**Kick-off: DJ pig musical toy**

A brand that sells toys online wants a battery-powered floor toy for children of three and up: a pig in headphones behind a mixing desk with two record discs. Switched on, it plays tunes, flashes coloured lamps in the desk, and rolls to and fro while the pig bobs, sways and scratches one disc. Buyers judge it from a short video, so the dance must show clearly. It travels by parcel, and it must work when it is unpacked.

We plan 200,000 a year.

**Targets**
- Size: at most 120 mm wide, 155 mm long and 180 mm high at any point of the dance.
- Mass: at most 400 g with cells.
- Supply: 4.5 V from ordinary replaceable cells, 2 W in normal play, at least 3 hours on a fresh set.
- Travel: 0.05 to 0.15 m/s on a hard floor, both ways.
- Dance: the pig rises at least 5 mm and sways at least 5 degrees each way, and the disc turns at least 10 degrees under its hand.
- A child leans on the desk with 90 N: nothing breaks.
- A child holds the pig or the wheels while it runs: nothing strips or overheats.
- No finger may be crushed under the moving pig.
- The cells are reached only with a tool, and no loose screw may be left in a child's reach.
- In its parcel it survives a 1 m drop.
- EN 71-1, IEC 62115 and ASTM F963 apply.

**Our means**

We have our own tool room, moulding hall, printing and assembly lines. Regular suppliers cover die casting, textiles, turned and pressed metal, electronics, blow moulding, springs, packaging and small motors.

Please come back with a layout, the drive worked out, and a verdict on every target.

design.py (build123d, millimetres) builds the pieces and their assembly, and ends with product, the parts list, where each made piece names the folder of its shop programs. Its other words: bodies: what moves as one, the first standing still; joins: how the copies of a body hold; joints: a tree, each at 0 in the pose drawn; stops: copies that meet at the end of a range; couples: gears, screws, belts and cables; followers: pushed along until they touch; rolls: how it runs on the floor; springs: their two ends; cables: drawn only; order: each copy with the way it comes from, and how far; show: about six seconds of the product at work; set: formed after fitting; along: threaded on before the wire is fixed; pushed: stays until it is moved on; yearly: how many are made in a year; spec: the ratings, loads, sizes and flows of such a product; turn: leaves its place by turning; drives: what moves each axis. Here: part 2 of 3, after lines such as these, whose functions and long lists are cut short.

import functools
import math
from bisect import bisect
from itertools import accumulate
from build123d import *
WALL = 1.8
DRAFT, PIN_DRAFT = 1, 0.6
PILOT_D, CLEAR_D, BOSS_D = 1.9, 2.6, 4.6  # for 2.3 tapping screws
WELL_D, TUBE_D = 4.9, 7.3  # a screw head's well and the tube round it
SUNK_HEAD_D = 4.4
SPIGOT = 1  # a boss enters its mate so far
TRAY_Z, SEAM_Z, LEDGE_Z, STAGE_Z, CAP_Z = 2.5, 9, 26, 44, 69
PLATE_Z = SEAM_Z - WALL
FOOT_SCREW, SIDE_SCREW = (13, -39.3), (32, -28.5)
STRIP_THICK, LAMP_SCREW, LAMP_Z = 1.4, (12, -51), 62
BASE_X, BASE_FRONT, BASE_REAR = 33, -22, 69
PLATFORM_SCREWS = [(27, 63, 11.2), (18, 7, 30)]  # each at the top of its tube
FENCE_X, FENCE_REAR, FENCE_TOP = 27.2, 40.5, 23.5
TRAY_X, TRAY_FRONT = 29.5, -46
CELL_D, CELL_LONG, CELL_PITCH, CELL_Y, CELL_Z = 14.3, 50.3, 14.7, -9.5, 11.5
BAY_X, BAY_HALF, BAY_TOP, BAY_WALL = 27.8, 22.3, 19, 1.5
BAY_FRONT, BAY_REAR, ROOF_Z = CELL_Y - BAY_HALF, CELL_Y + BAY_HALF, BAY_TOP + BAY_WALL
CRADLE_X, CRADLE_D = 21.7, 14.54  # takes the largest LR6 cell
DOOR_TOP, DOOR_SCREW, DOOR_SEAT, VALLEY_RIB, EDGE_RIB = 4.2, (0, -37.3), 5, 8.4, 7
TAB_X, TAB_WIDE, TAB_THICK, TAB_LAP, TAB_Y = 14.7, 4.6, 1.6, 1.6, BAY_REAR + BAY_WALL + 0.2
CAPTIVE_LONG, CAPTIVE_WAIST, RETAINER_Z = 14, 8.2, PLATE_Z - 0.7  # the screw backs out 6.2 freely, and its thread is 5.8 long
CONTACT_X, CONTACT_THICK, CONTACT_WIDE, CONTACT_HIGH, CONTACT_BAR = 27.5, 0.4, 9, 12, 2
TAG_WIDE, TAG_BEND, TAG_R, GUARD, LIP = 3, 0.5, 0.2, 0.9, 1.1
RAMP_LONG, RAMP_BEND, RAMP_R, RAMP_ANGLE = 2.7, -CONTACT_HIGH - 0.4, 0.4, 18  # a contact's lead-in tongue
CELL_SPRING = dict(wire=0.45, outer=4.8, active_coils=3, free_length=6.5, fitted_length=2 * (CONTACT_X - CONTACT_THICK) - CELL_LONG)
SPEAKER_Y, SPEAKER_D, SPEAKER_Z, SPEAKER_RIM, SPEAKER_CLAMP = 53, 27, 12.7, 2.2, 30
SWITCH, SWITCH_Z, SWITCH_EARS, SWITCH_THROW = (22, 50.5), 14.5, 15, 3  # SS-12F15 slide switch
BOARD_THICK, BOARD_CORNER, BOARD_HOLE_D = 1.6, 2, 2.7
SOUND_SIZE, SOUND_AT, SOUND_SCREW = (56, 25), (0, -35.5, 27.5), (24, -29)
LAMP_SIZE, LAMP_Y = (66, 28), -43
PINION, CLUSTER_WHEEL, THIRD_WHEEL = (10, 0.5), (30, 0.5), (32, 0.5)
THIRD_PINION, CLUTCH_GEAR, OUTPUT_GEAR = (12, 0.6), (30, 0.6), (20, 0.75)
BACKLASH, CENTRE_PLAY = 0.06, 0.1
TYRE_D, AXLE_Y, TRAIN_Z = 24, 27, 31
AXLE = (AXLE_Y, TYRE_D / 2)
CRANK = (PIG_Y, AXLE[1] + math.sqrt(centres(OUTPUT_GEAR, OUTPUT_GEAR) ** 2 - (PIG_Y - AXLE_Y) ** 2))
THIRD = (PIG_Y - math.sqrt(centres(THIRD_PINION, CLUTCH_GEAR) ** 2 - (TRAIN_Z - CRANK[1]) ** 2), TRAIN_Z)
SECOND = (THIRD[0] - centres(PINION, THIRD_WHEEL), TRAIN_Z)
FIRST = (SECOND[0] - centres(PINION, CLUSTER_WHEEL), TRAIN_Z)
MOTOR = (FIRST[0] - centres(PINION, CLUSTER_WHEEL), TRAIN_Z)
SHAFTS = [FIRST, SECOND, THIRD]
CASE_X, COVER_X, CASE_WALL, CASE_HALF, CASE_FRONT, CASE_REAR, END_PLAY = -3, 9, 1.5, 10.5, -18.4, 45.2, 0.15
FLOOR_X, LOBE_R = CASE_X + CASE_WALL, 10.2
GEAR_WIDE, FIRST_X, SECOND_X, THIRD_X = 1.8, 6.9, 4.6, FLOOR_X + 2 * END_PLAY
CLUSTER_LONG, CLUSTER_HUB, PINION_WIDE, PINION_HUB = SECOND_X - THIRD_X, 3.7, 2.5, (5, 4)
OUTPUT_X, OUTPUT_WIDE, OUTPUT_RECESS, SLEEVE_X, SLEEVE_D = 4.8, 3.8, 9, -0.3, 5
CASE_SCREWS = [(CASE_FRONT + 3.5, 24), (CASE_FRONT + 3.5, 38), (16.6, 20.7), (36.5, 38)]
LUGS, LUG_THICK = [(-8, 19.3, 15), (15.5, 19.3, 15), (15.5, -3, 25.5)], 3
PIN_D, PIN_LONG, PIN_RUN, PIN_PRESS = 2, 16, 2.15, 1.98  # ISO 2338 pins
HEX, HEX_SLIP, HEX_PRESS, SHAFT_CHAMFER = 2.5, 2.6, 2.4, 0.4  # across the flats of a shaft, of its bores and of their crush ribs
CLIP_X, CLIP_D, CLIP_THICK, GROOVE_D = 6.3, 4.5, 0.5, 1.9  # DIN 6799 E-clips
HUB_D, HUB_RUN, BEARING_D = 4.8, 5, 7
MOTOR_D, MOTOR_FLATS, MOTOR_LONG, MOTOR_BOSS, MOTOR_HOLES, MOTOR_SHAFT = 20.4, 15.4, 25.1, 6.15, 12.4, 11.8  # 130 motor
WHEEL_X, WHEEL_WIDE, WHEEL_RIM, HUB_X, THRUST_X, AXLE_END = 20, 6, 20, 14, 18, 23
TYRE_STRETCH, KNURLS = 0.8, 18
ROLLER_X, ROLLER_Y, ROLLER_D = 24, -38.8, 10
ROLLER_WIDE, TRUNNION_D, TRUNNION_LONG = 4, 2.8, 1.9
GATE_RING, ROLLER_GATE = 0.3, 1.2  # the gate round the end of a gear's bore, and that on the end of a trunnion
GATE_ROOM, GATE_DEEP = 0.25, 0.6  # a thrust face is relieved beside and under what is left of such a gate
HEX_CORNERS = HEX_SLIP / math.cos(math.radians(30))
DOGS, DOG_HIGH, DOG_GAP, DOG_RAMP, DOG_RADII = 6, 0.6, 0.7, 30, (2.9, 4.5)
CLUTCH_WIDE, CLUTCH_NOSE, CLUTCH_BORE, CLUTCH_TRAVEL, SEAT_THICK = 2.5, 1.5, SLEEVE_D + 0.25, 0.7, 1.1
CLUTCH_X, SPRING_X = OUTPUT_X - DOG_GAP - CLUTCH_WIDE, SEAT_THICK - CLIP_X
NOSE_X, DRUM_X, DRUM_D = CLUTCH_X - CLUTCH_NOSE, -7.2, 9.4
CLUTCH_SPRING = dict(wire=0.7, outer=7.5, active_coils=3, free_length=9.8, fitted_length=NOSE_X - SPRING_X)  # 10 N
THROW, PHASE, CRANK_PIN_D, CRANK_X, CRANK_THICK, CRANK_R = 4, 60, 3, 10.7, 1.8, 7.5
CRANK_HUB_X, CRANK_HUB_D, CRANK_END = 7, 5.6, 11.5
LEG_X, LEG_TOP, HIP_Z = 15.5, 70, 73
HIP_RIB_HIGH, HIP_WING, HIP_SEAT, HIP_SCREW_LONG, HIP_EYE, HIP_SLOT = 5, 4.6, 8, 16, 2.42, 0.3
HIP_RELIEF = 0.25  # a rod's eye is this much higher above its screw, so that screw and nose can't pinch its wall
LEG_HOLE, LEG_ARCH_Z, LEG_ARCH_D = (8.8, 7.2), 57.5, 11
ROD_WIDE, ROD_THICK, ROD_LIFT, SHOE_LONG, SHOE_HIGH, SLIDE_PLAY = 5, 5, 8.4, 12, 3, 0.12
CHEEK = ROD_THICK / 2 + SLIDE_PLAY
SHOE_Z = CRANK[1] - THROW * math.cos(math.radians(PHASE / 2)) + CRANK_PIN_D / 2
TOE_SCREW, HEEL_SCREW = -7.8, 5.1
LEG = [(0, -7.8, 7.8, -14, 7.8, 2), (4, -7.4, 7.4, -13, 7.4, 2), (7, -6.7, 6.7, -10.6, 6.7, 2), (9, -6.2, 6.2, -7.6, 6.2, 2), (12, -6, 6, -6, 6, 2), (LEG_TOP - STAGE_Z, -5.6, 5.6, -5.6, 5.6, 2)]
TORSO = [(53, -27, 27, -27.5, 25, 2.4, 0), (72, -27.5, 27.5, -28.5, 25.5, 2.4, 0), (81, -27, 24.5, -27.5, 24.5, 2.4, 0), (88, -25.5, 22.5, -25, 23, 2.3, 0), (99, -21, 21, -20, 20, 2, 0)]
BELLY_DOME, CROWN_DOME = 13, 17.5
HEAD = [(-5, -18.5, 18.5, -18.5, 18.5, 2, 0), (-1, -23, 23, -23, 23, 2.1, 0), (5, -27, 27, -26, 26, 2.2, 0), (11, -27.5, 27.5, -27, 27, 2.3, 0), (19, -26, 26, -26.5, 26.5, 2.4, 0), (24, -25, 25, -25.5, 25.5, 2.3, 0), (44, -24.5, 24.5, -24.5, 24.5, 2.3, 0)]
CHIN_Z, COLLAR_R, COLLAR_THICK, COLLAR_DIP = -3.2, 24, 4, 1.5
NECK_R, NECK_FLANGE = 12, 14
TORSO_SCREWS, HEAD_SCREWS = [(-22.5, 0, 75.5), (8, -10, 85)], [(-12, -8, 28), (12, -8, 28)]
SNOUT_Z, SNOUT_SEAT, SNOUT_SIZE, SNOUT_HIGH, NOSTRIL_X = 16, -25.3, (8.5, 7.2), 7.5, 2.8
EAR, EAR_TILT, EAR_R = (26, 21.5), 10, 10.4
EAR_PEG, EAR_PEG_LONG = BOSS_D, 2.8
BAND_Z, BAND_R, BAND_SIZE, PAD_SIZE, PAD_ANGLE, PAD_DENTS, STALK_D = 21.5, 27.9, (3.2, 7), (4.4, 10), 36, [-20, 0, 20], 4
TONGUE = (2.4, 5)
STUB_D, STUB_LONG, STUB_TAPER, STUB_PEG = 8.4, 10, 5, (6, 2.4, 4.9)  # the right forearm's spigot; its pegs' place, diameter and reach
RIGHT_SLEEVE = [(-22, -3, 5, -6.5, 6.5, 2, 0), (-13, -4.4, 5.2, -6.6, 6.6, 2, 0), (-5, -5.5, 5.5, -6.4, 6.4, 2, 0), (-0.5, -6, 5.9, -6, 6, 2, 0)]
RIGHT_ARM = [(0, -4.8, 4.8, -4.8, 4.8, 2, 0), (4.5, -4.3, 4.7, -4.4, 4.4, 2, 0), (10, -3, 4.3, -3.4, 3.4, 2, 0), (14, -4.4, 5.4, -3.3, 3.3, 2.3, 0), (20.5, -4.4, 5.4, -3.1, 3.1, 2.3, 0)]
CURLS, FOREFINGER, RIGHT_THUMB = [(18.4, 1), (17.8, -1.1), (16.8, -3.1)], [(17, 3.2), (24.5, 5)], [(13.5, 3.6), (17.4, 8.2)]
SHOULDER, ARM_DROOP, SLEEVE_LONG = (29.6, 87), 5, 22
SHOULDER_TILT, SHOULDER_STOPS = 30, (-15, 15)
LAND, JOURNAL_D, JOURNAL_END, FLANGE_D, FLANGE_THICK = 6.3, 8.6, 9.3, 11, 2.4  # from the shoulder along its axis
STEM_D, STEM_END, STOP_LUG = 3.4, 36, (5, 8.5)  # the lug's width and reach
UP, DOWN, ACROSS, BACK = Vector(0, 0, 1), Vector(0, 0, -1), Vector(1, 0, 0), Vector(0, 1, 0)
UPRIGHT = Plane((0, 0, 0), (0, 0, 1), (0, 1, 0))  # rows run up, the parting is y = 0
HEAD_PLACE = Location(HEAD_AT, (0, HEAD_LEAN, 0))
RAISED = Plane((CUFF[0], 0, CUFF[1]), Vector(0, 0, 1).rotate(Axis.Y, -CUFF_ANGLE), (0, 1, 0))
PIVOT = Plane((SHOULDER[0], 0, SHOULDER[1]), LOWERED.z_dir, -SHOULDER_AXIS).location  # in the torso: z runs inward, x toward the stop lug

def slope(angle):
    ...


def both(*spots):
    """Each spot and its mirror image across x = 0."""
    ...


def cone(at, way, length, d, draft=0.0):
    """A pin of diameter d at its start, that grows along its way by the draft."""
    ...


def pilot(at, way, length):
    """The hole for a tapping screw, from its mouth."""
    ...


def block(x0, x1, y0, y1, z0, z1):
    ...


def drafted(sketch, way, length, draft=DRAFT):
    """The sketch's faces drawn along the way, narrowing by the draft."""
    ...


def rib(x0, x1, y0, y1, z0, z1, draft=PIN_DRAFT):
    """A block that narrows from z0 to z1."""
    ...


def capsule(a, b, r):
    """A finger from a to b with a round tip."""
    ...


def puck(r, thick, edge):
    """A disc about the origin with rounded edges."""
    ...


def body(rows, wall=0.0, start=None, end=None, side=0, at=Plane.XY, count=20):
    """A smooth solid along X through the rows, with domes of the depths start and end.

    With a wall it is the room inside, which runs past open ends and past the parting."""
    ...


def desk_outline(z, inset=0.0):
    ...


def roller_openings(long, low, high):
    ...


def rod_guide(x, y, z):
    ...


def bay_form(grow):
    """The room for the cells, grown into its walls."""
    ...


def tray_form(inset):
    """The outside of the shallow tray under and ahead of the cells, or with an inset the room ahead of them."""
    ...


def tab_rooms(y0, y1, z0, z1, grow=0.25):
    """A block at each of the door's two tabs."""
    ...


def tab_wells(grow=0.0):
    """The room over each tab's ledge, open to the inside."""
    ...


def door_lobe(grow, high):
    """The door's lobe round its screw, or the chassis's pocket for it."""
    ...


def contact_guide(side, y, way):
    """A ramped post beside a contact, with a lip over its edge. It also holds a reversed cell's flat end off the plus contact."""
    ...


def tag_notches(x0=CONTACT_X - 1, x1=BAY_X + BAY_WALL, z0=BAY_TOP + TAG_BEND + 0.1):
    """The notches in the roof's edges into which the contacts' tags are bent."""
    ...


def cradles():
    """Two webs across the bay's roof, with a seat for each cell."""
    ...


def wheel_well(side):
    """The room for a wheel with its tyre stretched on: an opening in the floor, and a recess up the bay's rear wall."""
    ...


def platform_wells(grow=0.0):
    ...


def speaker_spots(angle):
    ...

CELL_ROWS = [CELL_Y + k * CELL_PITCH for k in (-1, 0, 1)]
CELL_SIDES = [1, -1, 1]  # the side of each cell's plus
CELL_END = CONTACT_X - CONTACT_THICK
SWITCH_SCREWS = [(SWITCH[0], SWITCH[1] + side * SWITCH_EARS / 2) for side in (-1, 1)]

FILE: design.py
def make_chassis():
    floor = TRAY_Z + BAY_WALL - 0.1
    with BuildPart() as chassis:
        with BuildSketch(Plane.XY.offset(PLATE_Z)):
            add(Face(desk_outline(SEAM_Z, 0.2)).moved(Location((0, 0, -SEAM_Z))))
            with Locations((0, (BASE_FRONT - 10 + BASE_REAR) / 2)):
                RectangleRounded(2 * BASE_X - 0.4, BASE_REAR - BASE_FRONT + 10 - 0.4, 3.3)
        extrude(amount=WALL)
        add(tray_form(0))
        add(bay_form(BAY_WALL) & block(-40, 40, -40, 40, PLATE_Z + 0.5, 30))
        # all that follows lies underneath or inside
        add(tray_form(BAY_WALL - 0.1), mode=Mode.SUBTRACT)
        add([cone(spot, DOWN, top[2] - low + 0.5, TUBE_D, DRAFT) for top, low in zip(PLATFORM_SCREWS, (SEAM_Z, ROOF_Z)) for spot in both(top)])
        add([cone((x, y, SEAM_Z), DOWN, SEAM_Z - floor + 0.5, TUBE_D + 0.4, DRAFT) for x, y in both(FOOT_SCREW)])
        # the door lies sunk between the walls: its tabs hook over two ledges behind, and its screw goes into a tower in front
        thread = DOOR_SEAT + CAPTIVE_WAIST
        add([rib(x - TAB_WIDE / 2 - 1.45, x + TAB_WIDE / 2 + 1.45, BAY_REAR + 0.5, TAB_Y + TAB_LAP + 1.6, PLATE_Z + 0.2, TRAY_Z) for x in (-TAB_X, TAB_X)])
        add([door_lobe(1.8, PLATE_Z + BAY_WALL), cone((*DOOR_SCREW, thread + 1), DOWN, thread - PLATE_Z, BOSS_D + 1.2, 3), cone((*DOOR_SCREW, ROOF_Z), DOWN, ROOF_Z - thread, BOSS_D, DRAFT)])
        add([bay_form(0), door_lobe(0.35, PLATE_Z), *tab_rooms(BAY_REAR - 0.5, TAB_Y, TRAY_Z - 1, DOOR_TOP + TAB_THICK + 0.6), *tab_wells()], mode=Mode.SUBTRACT)
        add([cone((*DOOR_SCREW, thread), DOWN, thread - PLATE_Z, CLEAR_D + 0.2, 5), pilot((*DOOR_SCREW, thread), UP, CAPTIVE_LONG - CAPTIVE_WAIST + 0.6)], mode=Mode.SUBTRACT)
        for y in CELL_ROWS[:2]:  # ribs between the cells
            add(rib(-CRADLE_X, CRADLE_X, y + CELL_PITCH / 2 - 0.6, y + CELL_PITCH / 2 + 0.6, BAY_TOP, CELL_Z + 3.5))
        add(cradles())
        add([contact_guide(side, y, way) for side in (-1, 1) for y in CELL_ROWS for way in (-1, 1)])
        # grooves in which the contacts' tongues end, and a chamfer that leads each plus pip in
        add([rib(side * CELL_END, side * (BAY_X + 0.5), y - TAG_WIDE / 2 - 0.2, y + TAG_WIDE / 2 + 0.2, TRAY_Z, BAY_TOP - CONTACT_HIGH) for side in (-1, 1) for y in CELL_ROWS], mode=Mode.SUBTRACT)
        add([rib(side * (BAY_X - 2), side * (BAY_X + 0.6), y - 3.5, y + 3.5, TRAY_Z, TRAY_Z + 1.4, 25) for side, y in zip(CELL_SIDES, CELL_ROWS)], mode=Mode.SUBTRACT)
        add(tag_notches() + tag_notches(x1=CONTACT_X, z0=BAY_TOP - 1), mode=Mode.SUBTRACT)
        for side in (-1, 1):
            # a fence keeps the leads off the wheel
            add(rib(side * FENCE_X, side * (FENCE_X + 1.3), BAY_REAR + 1, FENCE_REAR, SEAM_Z - 0.2, FENCE_TOP))
            # saddle of the roller, and opening for the wheel
            reach = ROLLER_WIDE / 2 + TRUNNION_LONG + 0.2
            add(block(side * (ROLLER_X - reach - 1.4), side * (TRAY_X - 1), ROLLER_Y - TRUNNION_D / 2 - 1.4, ROLLER_Y + TRUNNION_D / 2 + 1.4, floor - 0.5, (ROLLER_D + TRUNNION_D) / 2))
            add(block(side * (ROLLER_X - reach), side * (ROLLER_X + reach), ROLLER_Y - TRUNNION_D / 2 - 0.12, ROLLER_Y + TRUNNION_D / 2 + 0.12, (ROLLER_D - TRUNNION_D) / 2 - 0.15, PLATE_Z), mode=Mode.SUBTRACT)
            add(wheel_well(side), mode=Mode.SUBTRACT)
            # a groove in each end of the saddle clears the roller's gate, whichever way round it lies
            half = ROLLER_GATE / 2 + GATE_ROOM
            add(rib(side * (ROLLER_X - reach - GATE_DEEP), side * (ROLLER_X + reach + GATE_DEEP), ROLLER_Y - half, ROLLER_Y + half, SEAM_Z, ROLLER_D / 2 - half), mode=Mode.SUBTRACT)
            # rib that places the platform
            add(block(side * (BASE_X - WALL - 1.4), side * (BASE_X - WALL - 0.2), 17, 58, SEAM_Z, SEAM_Z + 1.8))
        add(roller_openings(ROLLER_D + 0.4, 0, PLATE_Z), mode=Mode.SUBTRACT)
        # opening for the gearbox, and room for its axle bearings
        add(block(CASE_X - 0.4, COVER_X + CASE_WALL + 0.4, BAY_REAR + BAY_WALL + 1.5, AXLE_Y + LOBE_R + 0.4, PLATE_Z - 1, SEAM_Z + 1), mode=Mode.SUBTRACT)
        add(cone((-WHEEL_X, *AXLE), ACROSS, 2 * WHEEL_X, BEARING_D + 0.5), mode=Mode.SUBTRACT)
        # speaker seat over its slots
        add(cone((0, SPEAKER_Y, SPEAKER_Z), DOWN, SPEAKER_Z - SEAM_Z, SPEAKER_D - 0.2, DRAFT))
        add(cone((0, SPEAKER_Y, SEAM_Z), UP, 5, SPEAKER_D - 3, DRAFT), mode=Mode.SUBTRACT)
        with BuildSketch(Plane.XY.offset(PLATE_Z)):
            for k in range(-2, 3):
                with Locations((0, SPEAKER_Y + 3.6 * k)):
                    SlotOverall(20 - 1.5 * k * k, 1.6)
        extrude(amount=WALL, mode=Mode.SUBTRACT)
        for angle in (SPEAKER_CLAMP, -SPEAKER_CLAMP):
            for x, y in speaker_spots(angle):
                add(cone(((x * 0.92), SPEAKER_Y + (y - SPEAKER_Y) * 0.92, SPEAKER_Z), DOWN, SPEAKER_Z - SEAM_Z, 4, DRAFT))
        # screw bosses; the speaker's stop short of its rim, so that the washer heads clamp it
        posts = [(spot, SPEAKER_Z + SPEAKER_RIM - 0.2, SEAM_Z) for angle in (SPEAKER_CLAMP, -SPEAKER_CLAMP) for spot in speaker_spots(angle)]
        posts += [(spot, SWITCH_Z, SEAM_Z) for spot in SWITCH_SCREWS] + [((x, y), z, SEAM_Z if y > BAY_REAR else ROOF_Z) for x, y, z in LUGS] + [(spot, SOUND_AT[2], ROOF_Z) for spot in both(SOUND_SCREW)]
        add([cone((*spot, high), DOWN, high - low + 0.2, BOSS_D, DRAFT) for spot, high, low in posts])
        add([pilot((*spot, high), DOWN, high - low + 0.7) for spot, high, low in posts], mode=Mode.SUBTRACT)
        add(block(SWITCH[0] - 1.9, SWITCH[0] + 1.9, SWITCH[1] - SWITCH_THROW / 2 - 1.9, SWITCH[1] + SWITCH_THROW / 2 + 1.9, PLATE_Z, SEAM_Z), mode=Mode.SUBTRACT)
        # wells and holes for the shells' screws
        add([cone((x, y, PLATE_Z), DOWN, 6, WELL_D, DRAFT) for x, y in both(FOOT_SCREW)] + platform_wells(), mode=Mode.SUBTRACT)
        add([cone((x, y, PLATE_Z), UP, WALL, CLEAR_D) for x, y in both(FOOT_SCREW, SIDE_SCREW)] + [cone(spot, DOWN, WALL, CLEAR_D) for spot in both(*PLATFORM_SCREWS)], mode=Mode.SUBTRACT)
        add([cone((x, y, PLATE_Z), UP, 1.1, SUNK_HEAD_D + 0.2, -45) for x, y in both(SIDE_SCREW)], mode=Mode.SUBTRACT)
    return chassis.part


def make_battery_door():
    half, front = BAY_X - 2.2, BAY_FRONT + 0.4
    with BuildPart() as door:
        with BuildSketch(Plane.XY.offset(TRAY_Z)):
            with Locations((0, CELL_Y)):
                RectangleRounded(2 * BAY_X - 0.5, 2 * BAY_HALF - 0.6, 1)
        extrude(amount=DOOR_TOP - TRAY_Z)
        add(tab_rooms(BAY_REAR - 1, TAB_Y - 0.45, TRAY_Z, DOOR_TOP, 0) + tab_rooms(BAY_REAR - 1.2, TAB_Y + TAB_LAP, DOOR_TOP, DOOR_TOP + TAB_THICK, 0))
        # a flange along the front edge and a rib in each valley between the cells
        add(rib(-half, half, front, front + 1.3, DOOR_TOP, EDGE_RIB))
        add([rib(-half, half, y + CELL_PITCH / 2 - 0.65, y + CELL_PITCH / 2 + 0.65, DOOR_TOP, VALLEY_RIB) for y in CELL_ROWS[:2]])
        add(door_lobe(0, PLATE_Z))
        add(rib(-WELL_D / 2, WELL_D / 2, DOOR_SCREW[1] + TUBE_D / 2, front, PLATE_Z, DOOR_TOP), mode=Mode.SUBTRACT)
        # the screw's well, and a recess for the ring on its waist that keeps it in the door when undone
        add([cone((*DOOR_SCREW, DOOR_SEAT), DOWN, 3, WELL_D), cone((*DOOR_SCREW, DOOR_SEAT), UP, 2, CLEAR_D), cone((*DOOR_SCREW, RETAINER_Z), UP, 1, 4.4)], mode=Mode.SUBTRACT)
        with Locations((0, BAY_REAR - 7, TRAY_Z)), GridLocations(0, 2, 1, 4):  # thumb grip
            Box(14, 1, 0.6, mode=Mode.SUBTRACT)
    return door.part


def contact_outline(cells, tag):
    """A cell contact's corners (x, y, radius), from the middle of its top edge: a leg with a tag and a tongue for each cell, on one bar."""
    half, leg, tip, corners = (cells - 1) * CELL_PITCH / 2 + CONTACT_WIDE / 2, CONTACT_WIDE / 2, TAG_WIDE / 2, []
    legs, bar, low = [((cells - 1) / 2 - k) * CELL_PITCH for k in range(cells)], CONTACT_BAR - CONTACT_HIGH, -CONTACT_HIGH
    for k, x in enumerate(legs):
        corners += [(x + leg, bar, 0.5)] * (k > 0) + [(x + leg, 0, 0.5), (x + tip, 0, 0.2), (x + tip, tag, 0.6)]
        corners += [(x - tip, tag, 0.6), (x - tip, 0, 0.2), (x - leg, 0, 0.5)] + [(x - leg, bar, 0.5)] * (k < cells - 1)
    tongues = [c for x in legs[::-1] for c in ((x - tip, low, 0.2), (x - tip, low - RAMP_LONG, 0.6), (x + tip, low - RAMP_LONG, 0.6), (x + tip, low, 0.2))]
    return [(-half, low, 1), *tongues, (half, low, 1), *corners]


BRIDGE, TERMINAL, EYE = contact_outline(2, 2.5), contact_outline(1, 4.5), (0, 3, 0.8)
BRIDGE_BEND, TERMINAL_BEND = 90, 45


def folded(flat, y, radius, angle):
    """The plate with all that lies beyond y bent toward the bay's wall."""
    way, arc = BACK * math.copysign(1, y), math.radians(angle) * (radius + CONTACT_THICK / 2)
    hinge, line = Axis((0, y, CONTACT_THICK + radius), way.cross(UP)), Plane((0, y, 0), z_dir=way)
    tips = split(flat, bisect_by=line.offset(arc)).solids()
    with BuildPart() as plate:
        add(flat)
        split(bisect_by=line, keep=Keep.BOTTOM)
        revolve(plate.faces().group_by(Axis((0, 0, 0), way))[-1], axis=hinge, revolution_arc=angle)
        add([tip.translate(-way * arc).rotate(hinge, angle) for tip in tips])
    return plate.part


def contact_blank(corners, eye=None):
    """The contact before it is fitted: its tongues are bent, its tags still straight."""
    with BuildPart() as plate:
        with BuildSketch() as outline:
            Polygon(*[c[:2] for c in corners], align=None)
            for x, y, r in corners:
                fillet(outline.vertices().sort_by_distance((x, y, 0))[0], r)
            if eye:
                with Locations(eye[:2]):
                    Circle(eye[2] / 2, mode=Mode.SUBTRACT)
        extrude(amount=CONTACT_THICK)
    return folded(plate.part, RAMP_BEND, RAMP_R, RAMP_ANGLE)


def make_bridge_contact():
    return folded(contact_blank(BRIDGE), TAG_BEND, TAG_R, BRIDGE_BEND)


def make_end_contact():
    return folded(contact_blank(TERMINAL, EYE), TAG_BEND, TAG_R, TERMINAL_BEND)


def coil(sizes):
    with BuildPart() as spring:
        with BuildSketch():
            Circle(sizes["outer"] / 2)
            Circle(sizes["outer"] / 2 - sizes["wire"], mode=Mode.SUBTRACT)
        extrude(amount=sizes["fitted_length"])
    return spring.part


def make_cell_spring():
    return coil(CELL_SPRING)


def make_clutch_spring():
    return coil(CLUTCH_SPRING)


def board(size, holes):
    with BuildPart() as pcb:
        with BuildSketch():
            RectangleRounded(*size, BOARD_CORNER)
            with Locations(*holes):
                Circle(BOARD_HOLE_D / 2, mode=Mode.SUBTRACT)
        extrude(amount=BOARD_THICK)
    return pcb.part


SOUND_HOLES, LAMP_HOLES = both((SOUND_SCREW[0], SOUND_SCREW[1] - SOUND_AT[1])), both((LAMP_SCREW[0], LAMP_SCREW[1] - LAMP_Y))


def make_sound_board():
    return board(SOUND_SIZE, SOUND_HOLES)


def make_lamp_board():
    return board(LAMP_SIZE, LAMP_HOLES)


# ---------------------------------------------------------------- gearbox
# Its pieces lie with their own z across the toy, x to the rear and y up.


def case_outline(x, inset=0.0):
    low, high, front = TRAIN_Z - CASE_HALF, TRAIN_Z + CASE_HALF, BAY_REAR + BAY_WALL + 0.4
    lobe = [(20, AXLE[1] - LOBE_R, 8), (AXLE_Y + LOBE_R, AXLE[1] - LOBE_R, LOBE_R - 0.5), (AXLE_Y + LOBE_R, 14.3, 1)]
    corners = [(CASE_FRONT, high, 3.5), (CASE_FRONT, low, 3.5), (front, low, 0.3), (front, 13, 3), *lobe, (CASE_REAR, 19.2, 7), (CASE_REAR, 33, 7), (39.5, high, 3.5)]
    with BuildSketch(Plane.XY.offset(x)) as outline:
        Polygon(*[c[:2] for c in corners], align=None)
        for y, z, r in corners:
            fillet(outline.vertices().sort_by_distance((y, z, 0))[0], r)
        if inset:
            offset(amount=-inset)
    return outline.sketch


def lug(wall, screw, y, z):
    """A forked foot from a wall of the gearbox out past its screw."""
    way = math.copysign(1, screw - wall)
    with BuildPart() as foot:
        add(rib(y - 3, y + 3, z - 0.04, z + LUG_THICK + 0.04, wall, screw + way * 2.4))
        with BuildSketch(Plane.XZ.offset(1 - z)):
            with Locations((y, screw + way * 2)):
                SlotCenterToCenter(4, CLEAR_D, rotation=90)
        extrude(amount=-LUG_THICK - 2, mode=Mode.SUBTRACT)
    return foot.part


PIN_FROM = (CASE_X + COVER_X + CASE_WALL - PIN_LONG) / 2
MOTOR_SCREWS = [(MOTOR[0], MOTOR[1] + side * MOTOR_HOLES / 2) for side in (-1, 1)]


def lead_in(at, way, d):
    """A countersink that leads a shaft into a hole."""
    return cone(at, way, 0.4, d + 0.5, -45)


def gate_relief(at, way, bore):
    """A counterbore in a thrust face, in which the gate round a gear's bore runs free."""
    return cone(at, way, GATE_DEEP, bore + 2 * (GATE_RING + GATE_ROOM))


def clutch_room(grow=0.0):
    """The inside of the case's drum, which houses the clutch's spring."""
    return cone((*CRANK, FLOOR_X), DOWN, FLOOR_X - DRUM_X + grow, DRUM_D + 2 * grow, -DRAFT)


def make_gear_case():
    crank_end, axle_end, depth = END_PLAY - CRANK_X, END_PLAY - THRUST_X, COVER_X - FLOOR_X
    spacer = FLOOR_X + FIRST_X - SECOND_X
    with BuildPart() as case:
        add(drafted(case_outline(COVER_X), DOWN, COVER_X - CASE_X, PIN_DRAFT))
        add(drafted(case_outline(COVER_X, CASE_WALL - 0.1), DOWN, depth, PIN_DRAFT), mode=Mode.SUBTRACT)
        add([cone((*spot, COVER_X), DOWN, depth, BOSS_D, PIN_DRAFT) for spot in CASE_SCREWS])
        add([pilot((*spot, COVER_X), DOWN, depth - 1) for spot in CASE_SCREWS], mode=Mode.SUBTRACT)
        # seats of the gear pins; the first gear stands on a spacer
        add([cone((*spot, PIN_FROM - 1.2), UP, CASE_X - PIN_FROM + 1.2, 4.2) for spot in SHAFTS] + [cone((*FIRST, FLOOR_X), UP, spacer - FLOOR_X, 4.6)])
        add(gate_relief((*THIRD, FLOOR_X), DOWN, PIN_RUN), mode=Mode.SUBTRACT)
        for spot, top in zip(SHAFTS, (spacer, FLOOR_X, FLOOR_X - GATE_DEEP)):
            add([cone((*spot, top), DOWN, top - PIN_FROM + 0.25, PIN_D + 0.04), lead_in((*spot, top), DOWN, PIN_D)], mode=Mode.SUBTRACT)
        # the clutch's drum and the crank's bearing
        add([clutch_room(CASE_WALL), cone((*CRANK, crank_end), UP, DRUM_X - crank_end, CRANK_HUB_D + 2.8, PIN_DRAFT)])
        add([clutch_room(), cone((*CRANK, crank_end), UP, DRUM_X - crank_end, CRANK_HUB_D + 0.2)], mode=Mode.SUBTRACT)
        # the axle's bearing, and the thrust face of its gear
        add([cone((*AXLE, axle_end), UP, CASE_X - axle_end, BEARING_D, PIN_DRAFT), cone((*AXLE, FLOOR_X), UP, SLEEVE_X - END_PLAY - FLOOR_X, SLEEVE_D + 1)])
        add([cone((*AXLE, axle_end), UP, CASE_X - axle_end, HUB_RUN + 0.05, -PIN_DRAFT), cone((*AXLE, CASE_X), UP, SLEEVE_X - CASE_X, HEX + 0.8)], mode=Mode.SUBTRACT)
        add(gate_relief((*AXLE, SLEEVE_X - END_PLAY), DOWN, HEX_CORNERS), mode=Mode.SUBTRACT)
        # the motor's boss and its two M2 screws
        add([cone((*MOTOR, CASE_X), UP, CASE_WALL, MOTOR_BOSS + 0.1), *[cone((*spot, CASE_X), UP, CASE_WALL, 2.2) for spot in MOTOR_SCREWS]], mode=Mode.SUBTRACT)
        add(lug(CASE_X, *LUGS[0]))
    return case.part


def make_gear_cover():
    face, inside = COVER_X + CASE_WALL, CASE_HALF - CASE_WALL
    lips = [(CASE_FRONT + CASE_WALL, CASE_FRONT + CASE_WALL + 1.4, TRAIN_Z - 3, TRAIN_Z + 3), (CASE_REAR - CASE_WALL - 1.4, CASE_REAR - CASE_WALL, 24, 30),
            (14, 28, TRAIN_Z + inside - 1.4, TRAIN_Z + inside), (7, 12, TRAIN_Z - inside, TRAIN_Z - inside + 1.4)]
    with BuildPart() as cover:
        extrude(case_outline(COVER_X), amount=CASE_WALL, dir=UP)
        # four tapered lips find the case's rim, and two posts keep the second gear in its place
        add([rib(*lip, COVER_X, COVER_X - 1.4, 8) for lip in lips])
        add([cone((SECOND[0], TRAIN_Z + side * 3, COVER_X), DOWN, COVER_X - SECOND_X - GEAR_WIDE - END_PLAY, 2) for side in (-1, 1)])
        add([cone((*spot, face), UP, PIN_FROM + PIN_LONG + 1.2 - face, 4.2) for spot in SHAFTS])
        # the first gear's web runs against a ring, in which its gated hub turns free
        add(cone((*FIRST, COVER_X), DOWN, END_PLAY, CLUSTER_HUB + 2.3))
        add(cone((*FIRST, COVER_X + GATE_DEEP), DOWN, GATE_DEEP + END_PLAY, CLUSTER_HUB + 2 * GATE_ROOM), mode=Mode.SUBTRACT)
        for spot, mouth in zip(SHAFTS, (COVER_X + GATE_DEEP, COVER_X, COVER_X)):
            add([cone((*spot, mouth), UP, PIN_FROM + PIN_LONG + 0.25 - mouth, PIN_D + 0.04), lead_in((*spot, mouth), UP, PIN_D + 0.2)], mode=Mode.SUBTRACT)
        # the axle's bearing, and the thrust face of its gear
        add([cone((*AXLE, THRUST_X - END_PLAY), DOWN, THRUST_X - END_PLAY - face, BEARING_D, PIN_DRAFT), cone((*AXLE, COVER_X), DOWN, COVER_X - CLIP_X - END_PLAY, SLEEVE_D + 1)])
        add([cone((*AXLE, THRUST_X - END_PLAY), DOWN, THRUST_X - END_PLAY - face, HUB_RUN + 0.05, -PIN_DRAFT), cone((*AXLE, CLIP_X), UP, face - CLIP_X, HEX + 0.8)], mode=Mode.SUBTRACT)
        add([cone((*spot, COVER_X), UP, CASE_WALL, CLEAR_D - 0.2) for spot in CASE_SCREWS], mode=Mode.SUBTRACT)
        # the crank's bearing, and room for the pinion on the longest motor shaft
        add([cone((*CRANK, COVER_X), UP, CASE_WALL, CRANK_HUB_D + 0.2), cone((*MOTOR, COVER_X), UP, CASE_WALL, MOTOR_BOSS + 0.5)], mode=Mode.SUBTRACT)
        add([lug(face, *spot) for spot in LUGS[1:]])
    return cover.part


def teeth(gear, x):
    """A spur gear's face with involute teeth of 20 degrees and round roots, the first along +x."""
    count, module = gear
    pitch, pressure = module * count / 2, math.radians(20)
    base, tip, root = pitch * math.cos(pressure), pitch + module, pitch - 1.25 * module
    involute = lambda a: math.tan(a) - a
    half = lambda r: math.degrees((math.pi * module / 2 - BACKLASH) / (2 * pitch) + involute(pressure) - involute(math.acos(min(base / r, 1))))
    at = lambda r, angle: Vector(r, 0, x).rotate(Axis.Z, angle)
    foot = max(base, root + 0.6 * module)
    edges, step, flank = [], 360 / count, [foot, (foot + tip) / 2, tip]
    for turn in (k * step for k in range(count)):
        edges += [
            Edge.make_three_point_arc(*[at(r, turn - half(r)) for r in flank]),
            Edge.make_three_point_arc(at(tip, turn - half(tip)), at(tip, turn), at(tip, turn + half(tip))),
            Edge.make_three_point_arc(*[at(r, turn + half(r)) for r in flank[::-1]]),
            Edge.make_three_point_arc(at(foot, turn + half(foot)), at(root, turn + step / 2), at(foot, turn + step - half(foot))),
        ]
    return Face(Wire(edges))


def hexagon(flats, x0, x1):
    with BuildPart() as bar:
        with BuildSketch(Plane.XY.offset(x0)):
            RegularPolygon(flats / 2, 6, major_radius=False)
        extrude(amount=x1 - x0)
    return bar.part


def gripping_bore(mouth, grip, floor):
    """A blind bore whose floor stops on the shaft's end. The shaft crushes a thin rib on each flat, so that the hub is hardly strained."""
    with BuildPart() as bore:
        add([hexagon(HEX_SLIP, mouth, floor), lead_in((0, 0, mouth), UP, HEX + 0.2)])
        with BuildSketch(Plane.XY.offset(grip)):
            with PolarLocations(HEX_PRESS / 2 + 0.5, 6, start_angle=30):
                Circle(0.5)
        extrude(amount=floor - grip, mode=Mode.SUBTRACT)
    return bore.part


PINION_X = CASE_X + MOTOR_SHAFT - PINION_WIDE  # pressed on until it is flush with the shaft's end


def make_motor_pinion():
    d, long = PINION_HUB
    with BuildPart() as pinion:
        extrude(teeth(PINION, PINION_X), amount=PINION_WIDE)
        add(cone((0, 0, PINION_X), DOWN, long, d, -DRAFT))
        add([cone((0, 0, PINION_X - long), UP, long + PINION_WIDE, PIN_PRESS), lead_in((0, 0, PINION_X - long), UP, PIN_D)], mode=Mode.SUBTRACT)
    return pinion.part


def make_cluster_gear():
    """The first and the second gear: a wheel on a long pinion."""
    low, long = -CLUSTER_LONG - END_PLAY, CLUSTER_LONG + GEAR_WIDE + 2 * END_PLAY
    with BuildPart() as gear:
        extrude(teeth(CLUSTER_WHEEL, 0), amount=GEAR_WIDE)
        extrude(teeth(PINION, 0), amount=-CLUSTER_LONG)
        add(cone((0, 0, low), UP, long, CLUSTER_HUB))
        add(cone((0, 0, low), UP, long, PIN_RUN), mode=Mode.SUBTRACT)
    return gear.part


def make_third_gear():
    last = CLUTCH_X + CLUTCH_WIDE
    with BuildPart() as gear:
        extrude(teeth(THIRD_WHEEL, THIRD_X), amount=GEAR_WIDE)
        extrude(teeth(THIRD_PINION, THIRD_X + GEAR_WIDE), amount=last - THIRD_X - GEAR_WIDE)
        add([cone((0, 0, THIRD_X), DOWN, END_PLAY, 4.4), cone((0, 0, last), UP, COVER_X - END_PLAY - last, 4.4, -PIN_DRAFT)])
        # the bore opens a little toward the cover, so that it leaves its core pin
        add([cone((0, 0, FLOOR_X), UP, COVER_X - FLOOR_X, PIN_RUN), cone((0, 0, COVER_X - 6), UP, 6, PIN_RUN, PIN_DRAFT)], mode=Mode.SUBTRACT)
    return gear.part


def dogs(x, way, turn):
    """The clutch's face teeth. Their shallow ramps ride over each other under too much torque, greased or dry."""
    half = lambda r, high: r * slope(90 / DOGS) + (DOG_GAP / 2 - high) / slope(DOG_RAMP)
    with BuildPart() as dog:
        for r in DOG_RADII:
            with BuildSketch(Plane.YZ.offset(r)):
                Polygon(*[(side * half(r, high), x + way * high) for side, high in ((-1, 0), (1, 0), (1, DOG_HIGH), (-1, DOG_HIGH))[::way]], align=None)
        loft(ruled=True)
    return [dog.part.rotate(Axis.Z, turn + 360 * k / DOGS) for k in range(DOGS)]


def make_output_gear():
    """Keyed on the crankshaft, where the clutch gear turns on its sleeve, and again on the drive axle."""
    with BuildPart() as gear:
        extrude(teeth(OUTPUT_GEAR, OUTPUT_X), amount=OUTPUT_WIDE)
        add([cone((0, 0, OUTPUT_X), DOWN, OUTPUT_X - SLEEVE_X, SLEEVE_D + 0.05, -PIN_DRAFT), *dogs(OUTPUT_X, -1, 0)])
        add([cone((0, 0, CLIP_X), UP, OUTPUT_WIDE, OUTPUT_RECESS, DRAFT), hexagon(HEX_SLIP, SLEEVE_X, CLIP_X)], mode=Mode.SUBTRACT)
    return gear.part


def make_clutch_gear():
    with BuildPart() as gear:
        extrude(teeth(CLUTCH_GEAR, CLUTCH_X), amount=CLUTCH_WIDE)
        add([cone((0, 0, CLUTCH_X), DOWN, CLUTCH_NOSE, CLUTCH_SPRING["outer"]), *dogs(CLUTCH_X + CLUTCH_WIDE, 1, 180 / DOGS)])
        add(cone((0, 0, NOSE_X), UP, OUTPUT_X - NOSE_X, CLUTCH_BORE), mode=Mode.SUBTRACT)
    return gear.part


def make_clutch_hub():
    """The spring's seat and guide, which stops the clutch gear once the dogs are clear."""
    guide = CLUTCH_SPRING["outer"] - 2 * CLUTCH_SPRING["wire"] - 0.2
    with BuildPart() as hub:
        add([cone((0, 0, -CLIP_X), UP, SEAT_THICK, CLUTCH_SPRING["outer"] + 0.1), cone((0, 0, SPRING_X), UP, NOSE_X - CLUTCH_TRAVEL - SPRING_X, guide, -PIN_DRAFT)])
        add([hexagon(HEX_SLIP, -CLIP_X, 0), gate_relief((0, 0, NOSE_X - CLUTCH_TRAVEL), DOWN, HEX_CORNERS)], mode=Mode.SUBTRACT)
    return hub.part


CLIP_GROOVE = (CLIP_X - 0.05, CLIP_X + CLIP_THICK)


def hexagon_shaft(end, groove=None):
    """Hexagon bar with chamfered ends, and a groove near each end if it takes E-clips."""
    r, tip = HEX / 2 + 0.3, HEX / 2 + 0.2 - SHAFT_CHAMFER
    neck = [(r, groove[0]), (GROOVE_D / 2, groove[0]), (GROOVE_D / 2, groove[1]), (r, groove[1])] if groove else []
    half = [*neck, (r, end - r + tip), (tip, end), (0, end)]
    with BuildPart() as bar:
        with BuildSketch(Plane.XZ):
            Polygon(*[(x, -z) for x, z in half[::-1]], *half, align=None)
        revolve(axis=Axis.Z)
        add(hexagon(HEX, -end, end), mode=Mode.INTERSECT)
    return bar.part


def make_crankshaft():
    return hexagon_shaft(CRANK_END, CLIP_GROOVE)


def make_drive_axle():
    return hexagon_shaft(AXLE_END)


def make_crank():
    """Its disc is so large that the rod's shoe never rises above it. The flats of both cranks lie in one plane when they are rightly set."""
    face = CRANK_X + CRANK_THICK
    with BuildPart() as crank:
        with BuildSketch(Plane.XY.offset(CRANK_X)):
            Circle(CRANK_R)
            with PolarLocations(CRANK_R + 0.5, 1, start_angle=-PHASE / 2):
                Rectangle(2, 2 * CRANK_R, mode=Mode.SUBTRACT)
        extrude(amount=CRANK_THICK)
        add([cone((0, 0, CRANK_HUB_X), UP, CRANK_X - CRANK_HUB_X, CRANK_HUB_D), cone((THROW, 0, face), UP, LEG_X + 0.5 - face, CRANK_PIN_D)])
        chamfer(crank.edges().group_by(Axis.Z)[-1] + crank.edges().group_by(Axis.Z)[0], 0.3)
        add(gripping_bore(CRANK_HUB_X, CRANK_HUB_X + 0.8, CRANK_END), mode=Mode.SUBTRACT)
    return crank.part


def make_wheel():
    end, rim, hub = WHEEL_X + WHEEL_WIDE, WHEEL_RIM / 2, 3.3
    with BuildPart() as wheel:
        with BuildSketch(Plane.XZ):
            Polygon((0, HUB_X), (HUB_D / 2 - 0.2, HUB_X), (HUB_D / 2, HUB_X + 0.3), (HUB_D / 2, THRUST_X), (hub, THRUST_X), (hub, WHEEL_X - 1), (rim + 0.9, WHEEL_X - 1), (rim + 0.9, WHEEL_X), (rim + 0.04, WHEEL_X),
                    (rim - 0.04, end - 0.4), (rim - 0.4, end), (rim - 1.3, end), (rim - 1.4, WHEEL_X + 0.5), (hub, WHEEL_X + 0.5), (hub - 0.1, end), (0, end), align=None)
        revolve(axis=Axis.Z)
        # a knurl on which the tyre can't creep
        add([cone(Vector(rim - 0.2, 0, WHEEL_X).rotate(Axis.Z, 360 * k / KNURLS + 5), UP, WHEEL_WIDE - 1, 1, -DRAFT) for k in range(KNURLS)])
        add(gripping_bore(HUB_X, THRUST_X, AXLE_END), mode=Mode.SUBTRACT)
    return wheel.part


def make_tyre():
    with BuildPart() as tyre:
        with BuildSketch(Plane.XY.offset(WHEEL_X)):
            Circle(TYRE_D / 2)
            Circle((WHEEL_RIM - TYRE_STRETCH) / 2, mode=Mode.SUBTRACT)
        extrude(amount=WHEEL_WIDE)
        fillet(tyre.edges().filter_by(GeomType.CIRCLE).group_by(SortBy.RADIUS)[-1], 0.8)
    return tyre.part


def make_roller():
    end = ROLLER_WIDE / 2 + TRUNNION_LONG
    with BuildPart() as roller:
        add([puck(ROLLER_D / 2, ROLLER_WIDE, 0.8), cone((0, 0, -end), UP, 2 * end, TRUNNION_D)])
        chamfer(roller.edges().group_by(Axis.Z)[0] + roller.edges().group_by(Axis.Z)[-1], 0.2)
        with BuildSketch(Plane.XZ):
            for side in (-1, 1):
                Polygon(*[(r, side * x) for r, x in [(2.2, 0.8), (3.6, 0.8), (3.7, ROLLER_WIDE), (2.1, ROLLER_WIDE)][::side]], align=None)
        revolve(axis=Axis.Z, mode=Mode.SUBTRACT)
    return roller.part


def make_push_rod():
    """A shoe that rests on the crank pin, a stem through the leg and an eye for the hip screw, slotted inward for the sway.

    The crank only lifts: the pig sinks by its own weight, and can't crush a finger under its belly.
    The shoulder meets the platform when the toy is picked up by the pig."""
    half, eye, stop = ROD_WIDE / 2, HIP_Z - SHOE_Z, STAGE_Z - WALL - ROD_LIFT - SHOE_Z
    with BuildSketch(Plane.XZ) as stem:
        Polygon((-half, SHOE_HIGH - 0.5), (half, SHOE_HIGH - 0.5), (half, SHOE_HIGH + 1), (half + 1.8, stop - 2), (half + 1.8, stop), (half, stop), (half, eye + half), (-half, eye + half), align=None)
        fillet(stem.vertices().group_by(Axis.Y)[-1], half - 0.05)
    with BuildSketch(Plane.XZ) as shoe:
        Rectangle(ROD_WIDE + 0.1, SHOE_HIGH, align=(Align.CENTER, Align.MIN))
    with BuildPart() as rod:
        extrude(stem.sketch, amount=ROD_THICK / 2, both=True)
        for way in (BACK, -BACK):
            add(drafted(shoe.sketch, way, SHOE_LONG / 2, PIN_DRAFT))
            add(block(-1.2, 1.2, way.Y * 0.8, way.Y * ROD_THICK, SHOE_HIGH, eye - 3.5), mode=Mode.SUBTRACT)
        with BuildSketch(Plane.XZ):
            with Locations((-HIP_SLOT / 2, eye + HIP_RELIEF / 2)):
                RectangleRounded(HIP_EYE + HIP_SLOT, HIP_EYE + HIP_RELIEF, HIP_EYE / 2)
        extrude(amount=ROD_THICK, both=True, mode=Mode.SUBTRACT)
    return rod.part


# ---------------------------------------------------------------- pig
# The halves of torso and head part on y = 0; side is -1 for the front and 1 for the back.


def leg_form(wall):
    return body(LEG, wall, at=UPRIGHT, count=26)


def make_leg():
    high = LEG_TOP - STAGE_Z
    with BuildPart() as room:
        add(leg_form(1.4))
        split(bisect_by=Plane.XY.offset(high - WALL), keep=Keep.BOTTOM)
        add(rib(-BOSS_D / 2 - 0.2, BOSS_D / 2 + 0.2, TOE_SCREW - BOSS_D / 2, TOE_SCREW + BOSS_D / 2, 14, -2), mode=Mode.SUBTRACT)  # screw bosses
        add(rib(-BOSS_D / 2 - 0.2, BOSS_D / 2 + 0.2, CHEEK, 16, high - WALL, -2), mode=Mode.SUBTRACT)
    with BuildPart() as leg:
        add(leg_form(0))
        add(room.part, mode=Mode.SUBTRACT)
        add([rod_guide(0, 0, high - 3), *[pilot((0, y, 0), UP, 6.8) for y in (TOE_SCREW, HEEL_SCREW)]], mode=Mode.SUBTRACT)
    return leg.part


def half_of(shape, side):
    return shape & block(-200, 200, 0, side * 200, -200, 200)


def collar_plane(side):
    """The top of the collar, which falls away from the seam."""
    return Plane(HEAD_PLACE * Location((0, 0, CHIN_Z - 0.1), (-side * COLLAR_DIP, 0, 0)))


def torso_room(side, wall):
    with BuildPart() as room:
        add(body(TORSO, wall, start=BELLY_DOME, side=side, at=UPRIGHT))
        split(bisect_by=collar_plane(side).offset(-wall), keep=Keep.BOTTOM)
    return room.part


def forearm_stub(play=0.0, start=0.0, end=STUB_LONG):
    """The right forearm's spigot with a peg into each half of the torso, or with play their socket."""
    at, d, reach = STUB_PEG
    spigot = cone((-start, 0, 0), -ACROSS, end - start, STUB_D + play - 2 * start * slope(STUB_TAPER), -STUB_TAPER)
    return [spigot, *[cone((-at, 0, 0), way, reach + play, d + play, -DRAFT) for way in (UP, DOWN)]]


def stop_lug(grow=0.0):
    """The lug on the left sleeve's flange, about the shoulder's axis; grown."""
    wide, reach = STOP_LUG
    root = JOURNAL_D / 2 + 2 * grow
    return block(root, reach + 2 * grow, -wide / 2, wide / 2, JOURNAL_END + 0.2 - grow, JOURNAL_END + 0.2 + FLANGE_THICK + grow)

def torso_openings(side):
    """The ways out for legs, neck, right forearm and left shoulder."""
    with BuildPart() as legs:
        with BuildSketch(Plane.XY.offset(STAGE_Z)):
            with Locations(*both((LEG_X, 0))):
                Ellipse(*LEG_HOLE)
        extrude(amount=TORSO[0][0] + BELLY_DOME - STAGE_Z)
        add([cone((x, 0, LEG_ARCH_Z), ACROSS * x, LEG_X, LEG_ARCH_D) for x in (-LEG_X, LEG_X)])
    neck = [cone((0, 0, CHIN_Z - WALL - 0.8), UP, 5, 2 * NECK_R + 0.3)] + [block(-1.6, 1.6, 0, -NECK_FLANGE - 0.2, CHIN_Z - WALL - 0.8, CHIN_Z + 2.4)] * (side < 0)
    sleeve = forearm_stub(0.06, -1, 2 * STUB_LONG)
    shoulder = [cone((0, 0, start), UP, long, d) for start, long, d in (
        (LAND - 3, 3, JOURNAL_D + 2), (LAND, JOURNAL_END - LAND, JOURNAL_D + 0.2), (JOURNAL_END, FLANGE_THICK + 1, FLANGE_D + 0.6), (STEM_END - 5, 5, STEM_D + 0.2))]
    return [*legs.solids(), *[HEAD_PLACE * s for s in neck], *[RAISED.location * s for s in sleeve], *[PIVOT * s for s in shoulder]]


def seam_posts(spots, side, reach):
    """What stands in a half shell for each screw: a boss in front, and the tube of a well behind."""
    if side > 0:
        return [cone(spot, BACK, reach, TUBE_D, PIN_DRAFT) for spot in spots]
    return [cone(spot, -BACK, reach, BOSS_D, PIN_DRAFT).cut(pilot(spot, -BACK, reach)) for spot in spots]


def seam_noses(spots, side):
    """What reaches into the other half: the bosses' spigots, and the ends of the longer tubes."""
    if side > 0:
        return [cone((x, y, z), BACK, -y, TUBE_D, PIN_DRAFT) for x, y, z in spots if y]
    return [cone(spot, BACK, SPIGOT, BOSS_D) for spot in spots]


def seam_wells(spots, grow=0.0):
    return [cone((x, y + SPIGOT + WALL - grow, z), BACK, 35, WELL_D + 2 * grow, PIN_DRAFT) for x, y, z in spots]


def seam_holes(spots, side):
    if side < 0:
        return [cone(spot, BACK, SPIGOT, PILOT_D) for spot in spots]
    return seam_wells(spots) + [hole for spot in spots for hole in (cone(spot, BACK, SPIGOT, BOSS_D + 0.2), cone(spot, BACK, 5, CLEAR_D))]


HIP_WELLS = both((LEG_X, HIP_SEAT - SPIGOT - WALL, HIP_Z))


def inner_rib(side, spot, long, thick, turn=0, end=0.0):
    """A rib from a half shell's wall toward the seam: its end is long by thick about the spot (x, z)."""
    root = 28
    grow = 2 * (root - end) * slope(PIN_DRAFT)
    with BuildSketch(Plane.XZ.offset(-side * root)) as plan:
        with Locations(Location(spot, turn)):
            Rectangle(long + grow, thick + grow)
    return drafted(plan.sketch, BACK * -side, root - end, PIN_DRAFT)[0]


def shoulder_rib(side, along, above):
    """A rib between two distances along the left shoulder's axis, and two above it."""
    middle = Vector(-sum(along) / 2, sum(above) / 2).rotate(Axis.Z, SHOULDER_TILT) + Vector(SHOULDER)
    return inner_rib(side, (middle.X, middle.Y), along[1] - along[0], above[1] - above[0], SHOULDER_TILT)


def torso_half(side):
    top, hips, wing_z = collar_plane(side), both((LEG_X, HIP_Z)), HIP_Z - 0.4
    link = 1.6 * (Vector(TORSO_SCREWS[0][::2]) - Vector(hips[0]))  # a web from the right hip through the side screw's post to the wall
    with BuildPart() as room:
        add(torso_room(side, WALL))
        # the left shoulder's outer bearing, the stop of its lug and the far bearing of its stem
        add([shoulder_rib(side, along, above) for along, above in (
            ((LAND, JOURNAL_END), (-6, 5.6)), ((JOURNAL_END - 0.2, JOURNAL_END + FLANGE_THICK + 0.2), (5, STOP_LUG[1] + 0.5)), ((STEM_END - 2.6, STEM_END - 1.2), (-4, 4)))], mode=Mode.SUBTRACT)
        for x, z in hips:  # a ribbed boss on each side of the rod's eye
            add([cone((x, side * CHEEK, z), BACK * side, 27, BOSS_D, PIN_DRAFT), inner_rib(side, (x, wing_z), 2 * HIP_WING, 1.4, end=CHEEK), inner_rib(side, (x, z + HIP_RIB_HIGH / 2), 1.4, HIP_RIB_HIGH, end=CHEEK)], mode=Mode.SUBTRACT)
        web = inner_rib(side, tuple(Vector(hips[0]) + link / 2)[:2], link.length, 4 if side > 0 else 2.4, -link.get_signed_angle(ACROSS, UP), CHEEK)
        add(web.cut(cone(TORSO_SCREWS[0], -BACK, 38, CLEAR_D + 1)), mode=Mode.SUBTRACT)
        add(seam_posts(TORSO_SCREWS, side, 38), mode=Mode.SUBTRACT)
        if side > 0:
            add(seam_posts([(x, HIP_SEAT - WALL + 0.2, z) for x, z in hips], side, 25), mode=Mode.SUBTRACT)
    with BuildPart() as torso:
        add(body(TORSO, start=BELLY_DOME, side=side, at=UPRIGHT))
        split(bisect_by=top.offset(-COLLAR_THICK / 2), keep=Keep.BOTTOM)
        add(half_of(top.offset(-COLLAR_THICK / 2).location * puck(COLLAR_R, COLLAR_THICK, COLLAR_THICK / 2 - 0.1), side))
        add(body(RIGHT_SLEEVE, side=side, at=RAISED, count=8))
        add(half_of(Plane(RAISED.origin - RAISED.x_dir * 1.1, RAISED.y_dir, RAISED.x_dir + BACK * side * slope(DRAFT)).location * puck(7, 2.2, 1), side))
        add(half_of(PIVOT * cone((0, 0, LAND), UP, JOURNAL_END - LAND, JOURNAL_D + 3.2), side))
        add(room.part, mode=Mode.SUBTRACT)
        add(seam_noses(TORSO_SCREWS, side))
        add(torso_openings(side) + seam_holes(TORSO_SCREWS, side), mode=Mode.SUBTRACT)
        add([PIVOT * stop_lug(0.6).rotate(Axis.Z, -angle) for angle in (*SHOULDER_STOPS, 0)], mode=Mode.SUBTRACT)
        for x, z in hips:  # noses stand on the rods' round heads, and so bring each eye in line with its screw; the right screw is the sway's pivot
            seat = z + ROD_WIDE / 2 + (0.1 if x < 0 else 0)
            add(block(x - 0.6, x + 0.6, side * (CHEEK + 0.1), side * 1.4, seat, seat + 1.2))
        if side > 0:  # two posts reach past each rod to the front boss, so that the hip screw can't pinch the rod
            with BuildSketch(Plane.XZ.offset(-CHEEK)) as posts:
                with Locations(*both((LEG_X, wing_z))), GridLocations(HIP_WING + ROD_WIDE / 2 + 0.5, 0, 2, 1):
                    Rectangle(HIP_WING - ROD_WIDE / 2 - 0.5, 1.4)
            add(drafted(posts.sketch, -BACK, 2 * CHEEK, PIN_DRAFT))
            add(seam_wells(HIP_WELLS) + [cone((x, HIP_SEAT, z), -BACK, HIP_SEAT - CHEEK, HIP_EYE - 0.08, PIN_DRAFT) for x, z in hips], mode=Mode.SUBTRACT)
        else:
            add([pilot((x, -CHEEK, z), -BACK, 18) for x, z in hips], mode=Mode.SUBTRACT)
    return torso.part


def make_torso_front():
    return torso_half(-1)


def make_torso_back():
    return torso_half(1)


def ear_plane(side):
    """An ear cup's rim: z points away from the head and x up to the band."""
    return Plane((side * EAR[0], 0, EAR[1]), UP.rotate(Axis.Y, -side * EAR_TILT), (ACROSS * side).rotate(Axis.Y, -side * EAR_TILT))


def head_form(side, wall):
    with BuildPart() as form:
        add(body(HEAD, wall, end=CROWN_DOME, side=side, at=UPRIGHT))
        split(bisect_by=Plane((0, 0, CHIN_Z + wall), ACROSS, UP.rotate(Axis.X, side * DRAFT)))
    return form.part


def head_openings():
    """The ways in for the neck's bore and the headphones' pegs."""
    ears = [cone(ear_plane(side).offset(2).origin, -ear_plane(side).z_dir, 7, EAR_PEG + 0.15) for side in (-1, 1)]
    return [cone((0, 0, CHIN_Z - 6), UP, 9, 2 * (NECK_R - 1.4)), cone((0, 0, HEAD[-1][0] - 4), UP, 6, STALK_D + 0.15), *ears]


def snout_seat(y, grow):
    with BuildPart() as seat:
        with BuildSketch(Plane.XZ.offset(-y)):
            with Locations((0, SNOUT_Z)):
                Ellipse(SNOUT_SIZE[0] + grow, SNOUT_SIZE[1] + grow)
        extrude(amount=5)
    return seat.part


def head_half(side):
    flange = CHIN_Z - WALL - 0.55
    with BuildPart() as neck:  # its flange lies under the collar
        with BuildSketch(Plane.XZ):
            Polygon((0, CHIN_Z + 1), (0, flange - 2.2), (NECK_R - 2, flange - 2.2), (NECK_FLANGE, flange - 1.4), (NECK_FLANGE, flange - 0.3), (NECK_R, flange + 0.1), (NECK_R, CHIN_Z + 1), align=None)
        revolve(axis=Axis.Z, revolution_arc=180)
    with BuildPart() as room:
        add(head_form(side, WALL))
        add(seam_posts(HEAD_SCREWS, side, 38), mode=Mode.SUBTRACT)
        if side < 0:
            add(snout_seat(SNOUT_SEAT + 1.4, 1), mode=Mode.SUBTRACT)
    with BuildPart() as head:
        add(head_form(side, 0))
        add(neck.part, rotation=(0, 0, 180 * (side < 0)))
        add(room.part, mode=Mode.SUBTRACT)
        add(seam_noses(HEAD_SCREWS, side))
        if side < 0:
            add(block(-1.5, 1.5, 1 - NECK_R, 0.2 - NECK_FLANGE, flange - 0.8, CHIN_Z + 1))
            add([snout_seat(SNOUT_SEAT, 0.1), cone((0, SNOUT_SEAT - 1, SNOUT_Z), BACK, 4, 3.7)], mode=Mode.SUBTRACT)
        add(head_openings() + seam_holes(HEAD_SCREWS, side), mode=Mode.SUBTRACT)
    return head.part


def make_head_front():
    return head_half(-1)


def make_head_back():
    return head_half(1)


def snout_form(wall):
    a, b = SNOUT_SIZE
    rows = [(x, -a + less, a - less, -b + less, b - less, 2, 0) for x, less in ((0, 0), (1.2, 0.05), (SNOUT_HIGH, 0.25))]
    return body(rows, wall, end=5, at=Plane((0, 0, 0), UP, BACK), count=14)


def make_snout():
    with BuildPart() as room:
        add(snout_form(2.1))
        add(cone((0, 0, -3), UP, 12, 3.55, PIN_DRAFT), mode=Mode.SUBTRACT)
    with BuildPart() as snout:
        add(snout_form(0))
        add(room.part, mode=Mode.SUBTRACT)
        add(cone((0, 0, -3), UP, 3, 3.55, PIN_DRAFT))  # peg
        with BuildSketch(Plane.XY.offset(SNOUT_HIGH - 1.3)):
            with Locations(*both((NOSTRIL_X, 0.7))):
                Ellipse(1, 1.6)
        extrude(amount=2, mode=Mode.SUBTRACT)
    return snout.part


def band_notch():
    return block(EAR_R - 4, EAR_R + 1, -TONGUE[1] / 2 - 0.03, TONGUE[1] / 2 + 0.03, -1, TONGUE[0])


def make_ear_cup():
    with BuildPart() as cup:
        with BuildSketch(Plane.XZ):
            with BuildLine():
                Polyline((9.4, 0), (8.6, 0), (8.4, 2.8), (6.4, 4.6), (3.8, 6.8), (EAR_PEG / 2 + 0.1, 7.4), (EAR_PEG / 2, 0), (EAR_PEG / 2, -EAR_PEG_LONG), (0, -EAR_PEG_LONG), (0, 9.2))
                TangentArc((0, 9.2), (4.4, 8.5), tangent=(1, 0))
                RadiusArc((4.4, 8.5), (5.3, 7.3), 1.8)
                RadiusArc((5.3, 7.3), (7.6, 5.4), 2.8)
                TangentArc((EAR_R, 1.4), (7.6, 5.4), tangent=(0, 1))
                TangentArc((EAR_R, 1.4), (9.4, 0), tangent=(0, -1))
            make_face()
        revolve(axis=Axis.Z)
        # a washer-head screw in the peg lies behind the head's wall, so that the cup can't be pulled off
        add([band_notch(), pilot((0, 0, -EAR_PEG_LONG), UP, EAR_PEG_LONG + 7)], mode=Mode.SUBTRACT)
    return cup.part


def bow(radius, thick, wide, angle):
    """An arch over the head, drafted to both sides, with rounded edges."""
    with BuildSketch(Plane.XZ) as arch:
        with BuildLine():
            inner, outer = [CenterArc((0, BAND_Z), radius + side * thick / 2, 90 - angle, 2 * angle) for side in (-1, 1)]
            for end in (0, 1):
                Line(inner @ end, outer @ end)
        make_face()
        fillet(arch.vertices(), 0.45 * thick)
    with BuildPart() as part:
        for side in (-1, 1):
            add(drafted(arch.sketch, BACK * side, wide / 2))
        fillet(part.faces().filter_by(Plane.XZ).edges(), 0.38 * thick)
    return part.part


def make_headband():
    crown = HEAD[-1][0]
    with BuildPart() as band:
        add([bow(BAND_R, *BAND_SIZE, 78), bow(BAND_R + 0.3, *PAD_SIZE, PAD_ANGLE)])
        for angle in PAD_DENTS:  # dents in both edges of the pad
            spot = Vector(0, 0, BAND_Z) + UP.rotate(Axis.Y, angle) * (BAND_R + 0.3 + PAD_SIZE[0] / 2 + 2.3)
            add([cone(spot, BACK * side, PAD_SIZE[1] / 2 + 1, 4.2, 20) for side in (-1, 1)], mode=Mode.SUBTRACT)
        for side in (-1, 1):  # each end stands on an ear cup, with a tongue in its notch
            ear = ear_plane(side).location
            add(ear * block(-10, EAR_R + 0.02, -10, 10, -10, 10), mode=Mode.SUBTRACT)
            add(ear * block(EAR_R - 3.6, EAR_R + 1, -TONGUE[1] / 2, TONGUE[1] / 2, 0.4, TONGUE[0]))
        add([cone((0, 0, crown - WALL - 0.5), UP, BAND_Z + BAND_R - crown + WALL, STALK_D), cone((0, 0, crown - WALL - 0.4), DOWN, 1.2, STALK_D + 2.4)])
    return band.part


def crease(row, deep=0.25, r=0.7):
    """The fold round a wrist, at one of the arm's rows."""
    x, y0, y1, z0, z1 = row[:5]
    path = Edge.make_ellipse((y1 - y0) / 2 + r - deep, (z1 - z0) / 2 + r - deep, Plane((x, (y0 + y1) / 2, (z0 + z1) / 2), BACK, ACROSS))
    return Solid.sweep(Face(Wire.make_circle(r, Plane(path @ 0, z_dir=path % 0))), path)


def right_arm_core(grow=0.0):
    return cone((17.5 + grow, 0, 0), -ACROSS, 45, 3.3 + 2 * grow, DRAFT)


def make_right_forearm():
    with BuildPart() as arm:
        add(body(RIGHT_ARM, end=3.5, count=16))
        add(crease(RIGHT_ARM[2]), mode=Mode.SUBTRACT)
        add([capsule((*a, 0), (*b, 0), r) for (a, b), r in ((FOREFINGER, 1.6), (RIGHT_THUMB, 1.8))])
        for x, y in CURLS:  # three fingers curled into the palm
            add(Plane((x, y, -0.3), z_dir=Vector(-0.25, 1, 0)).location * puck(3.7, 2.7, 1.25))
        add(forearm_stub())
        add(right_arm_core(), mode=Mode.SUBTRACT)
    return arm.part
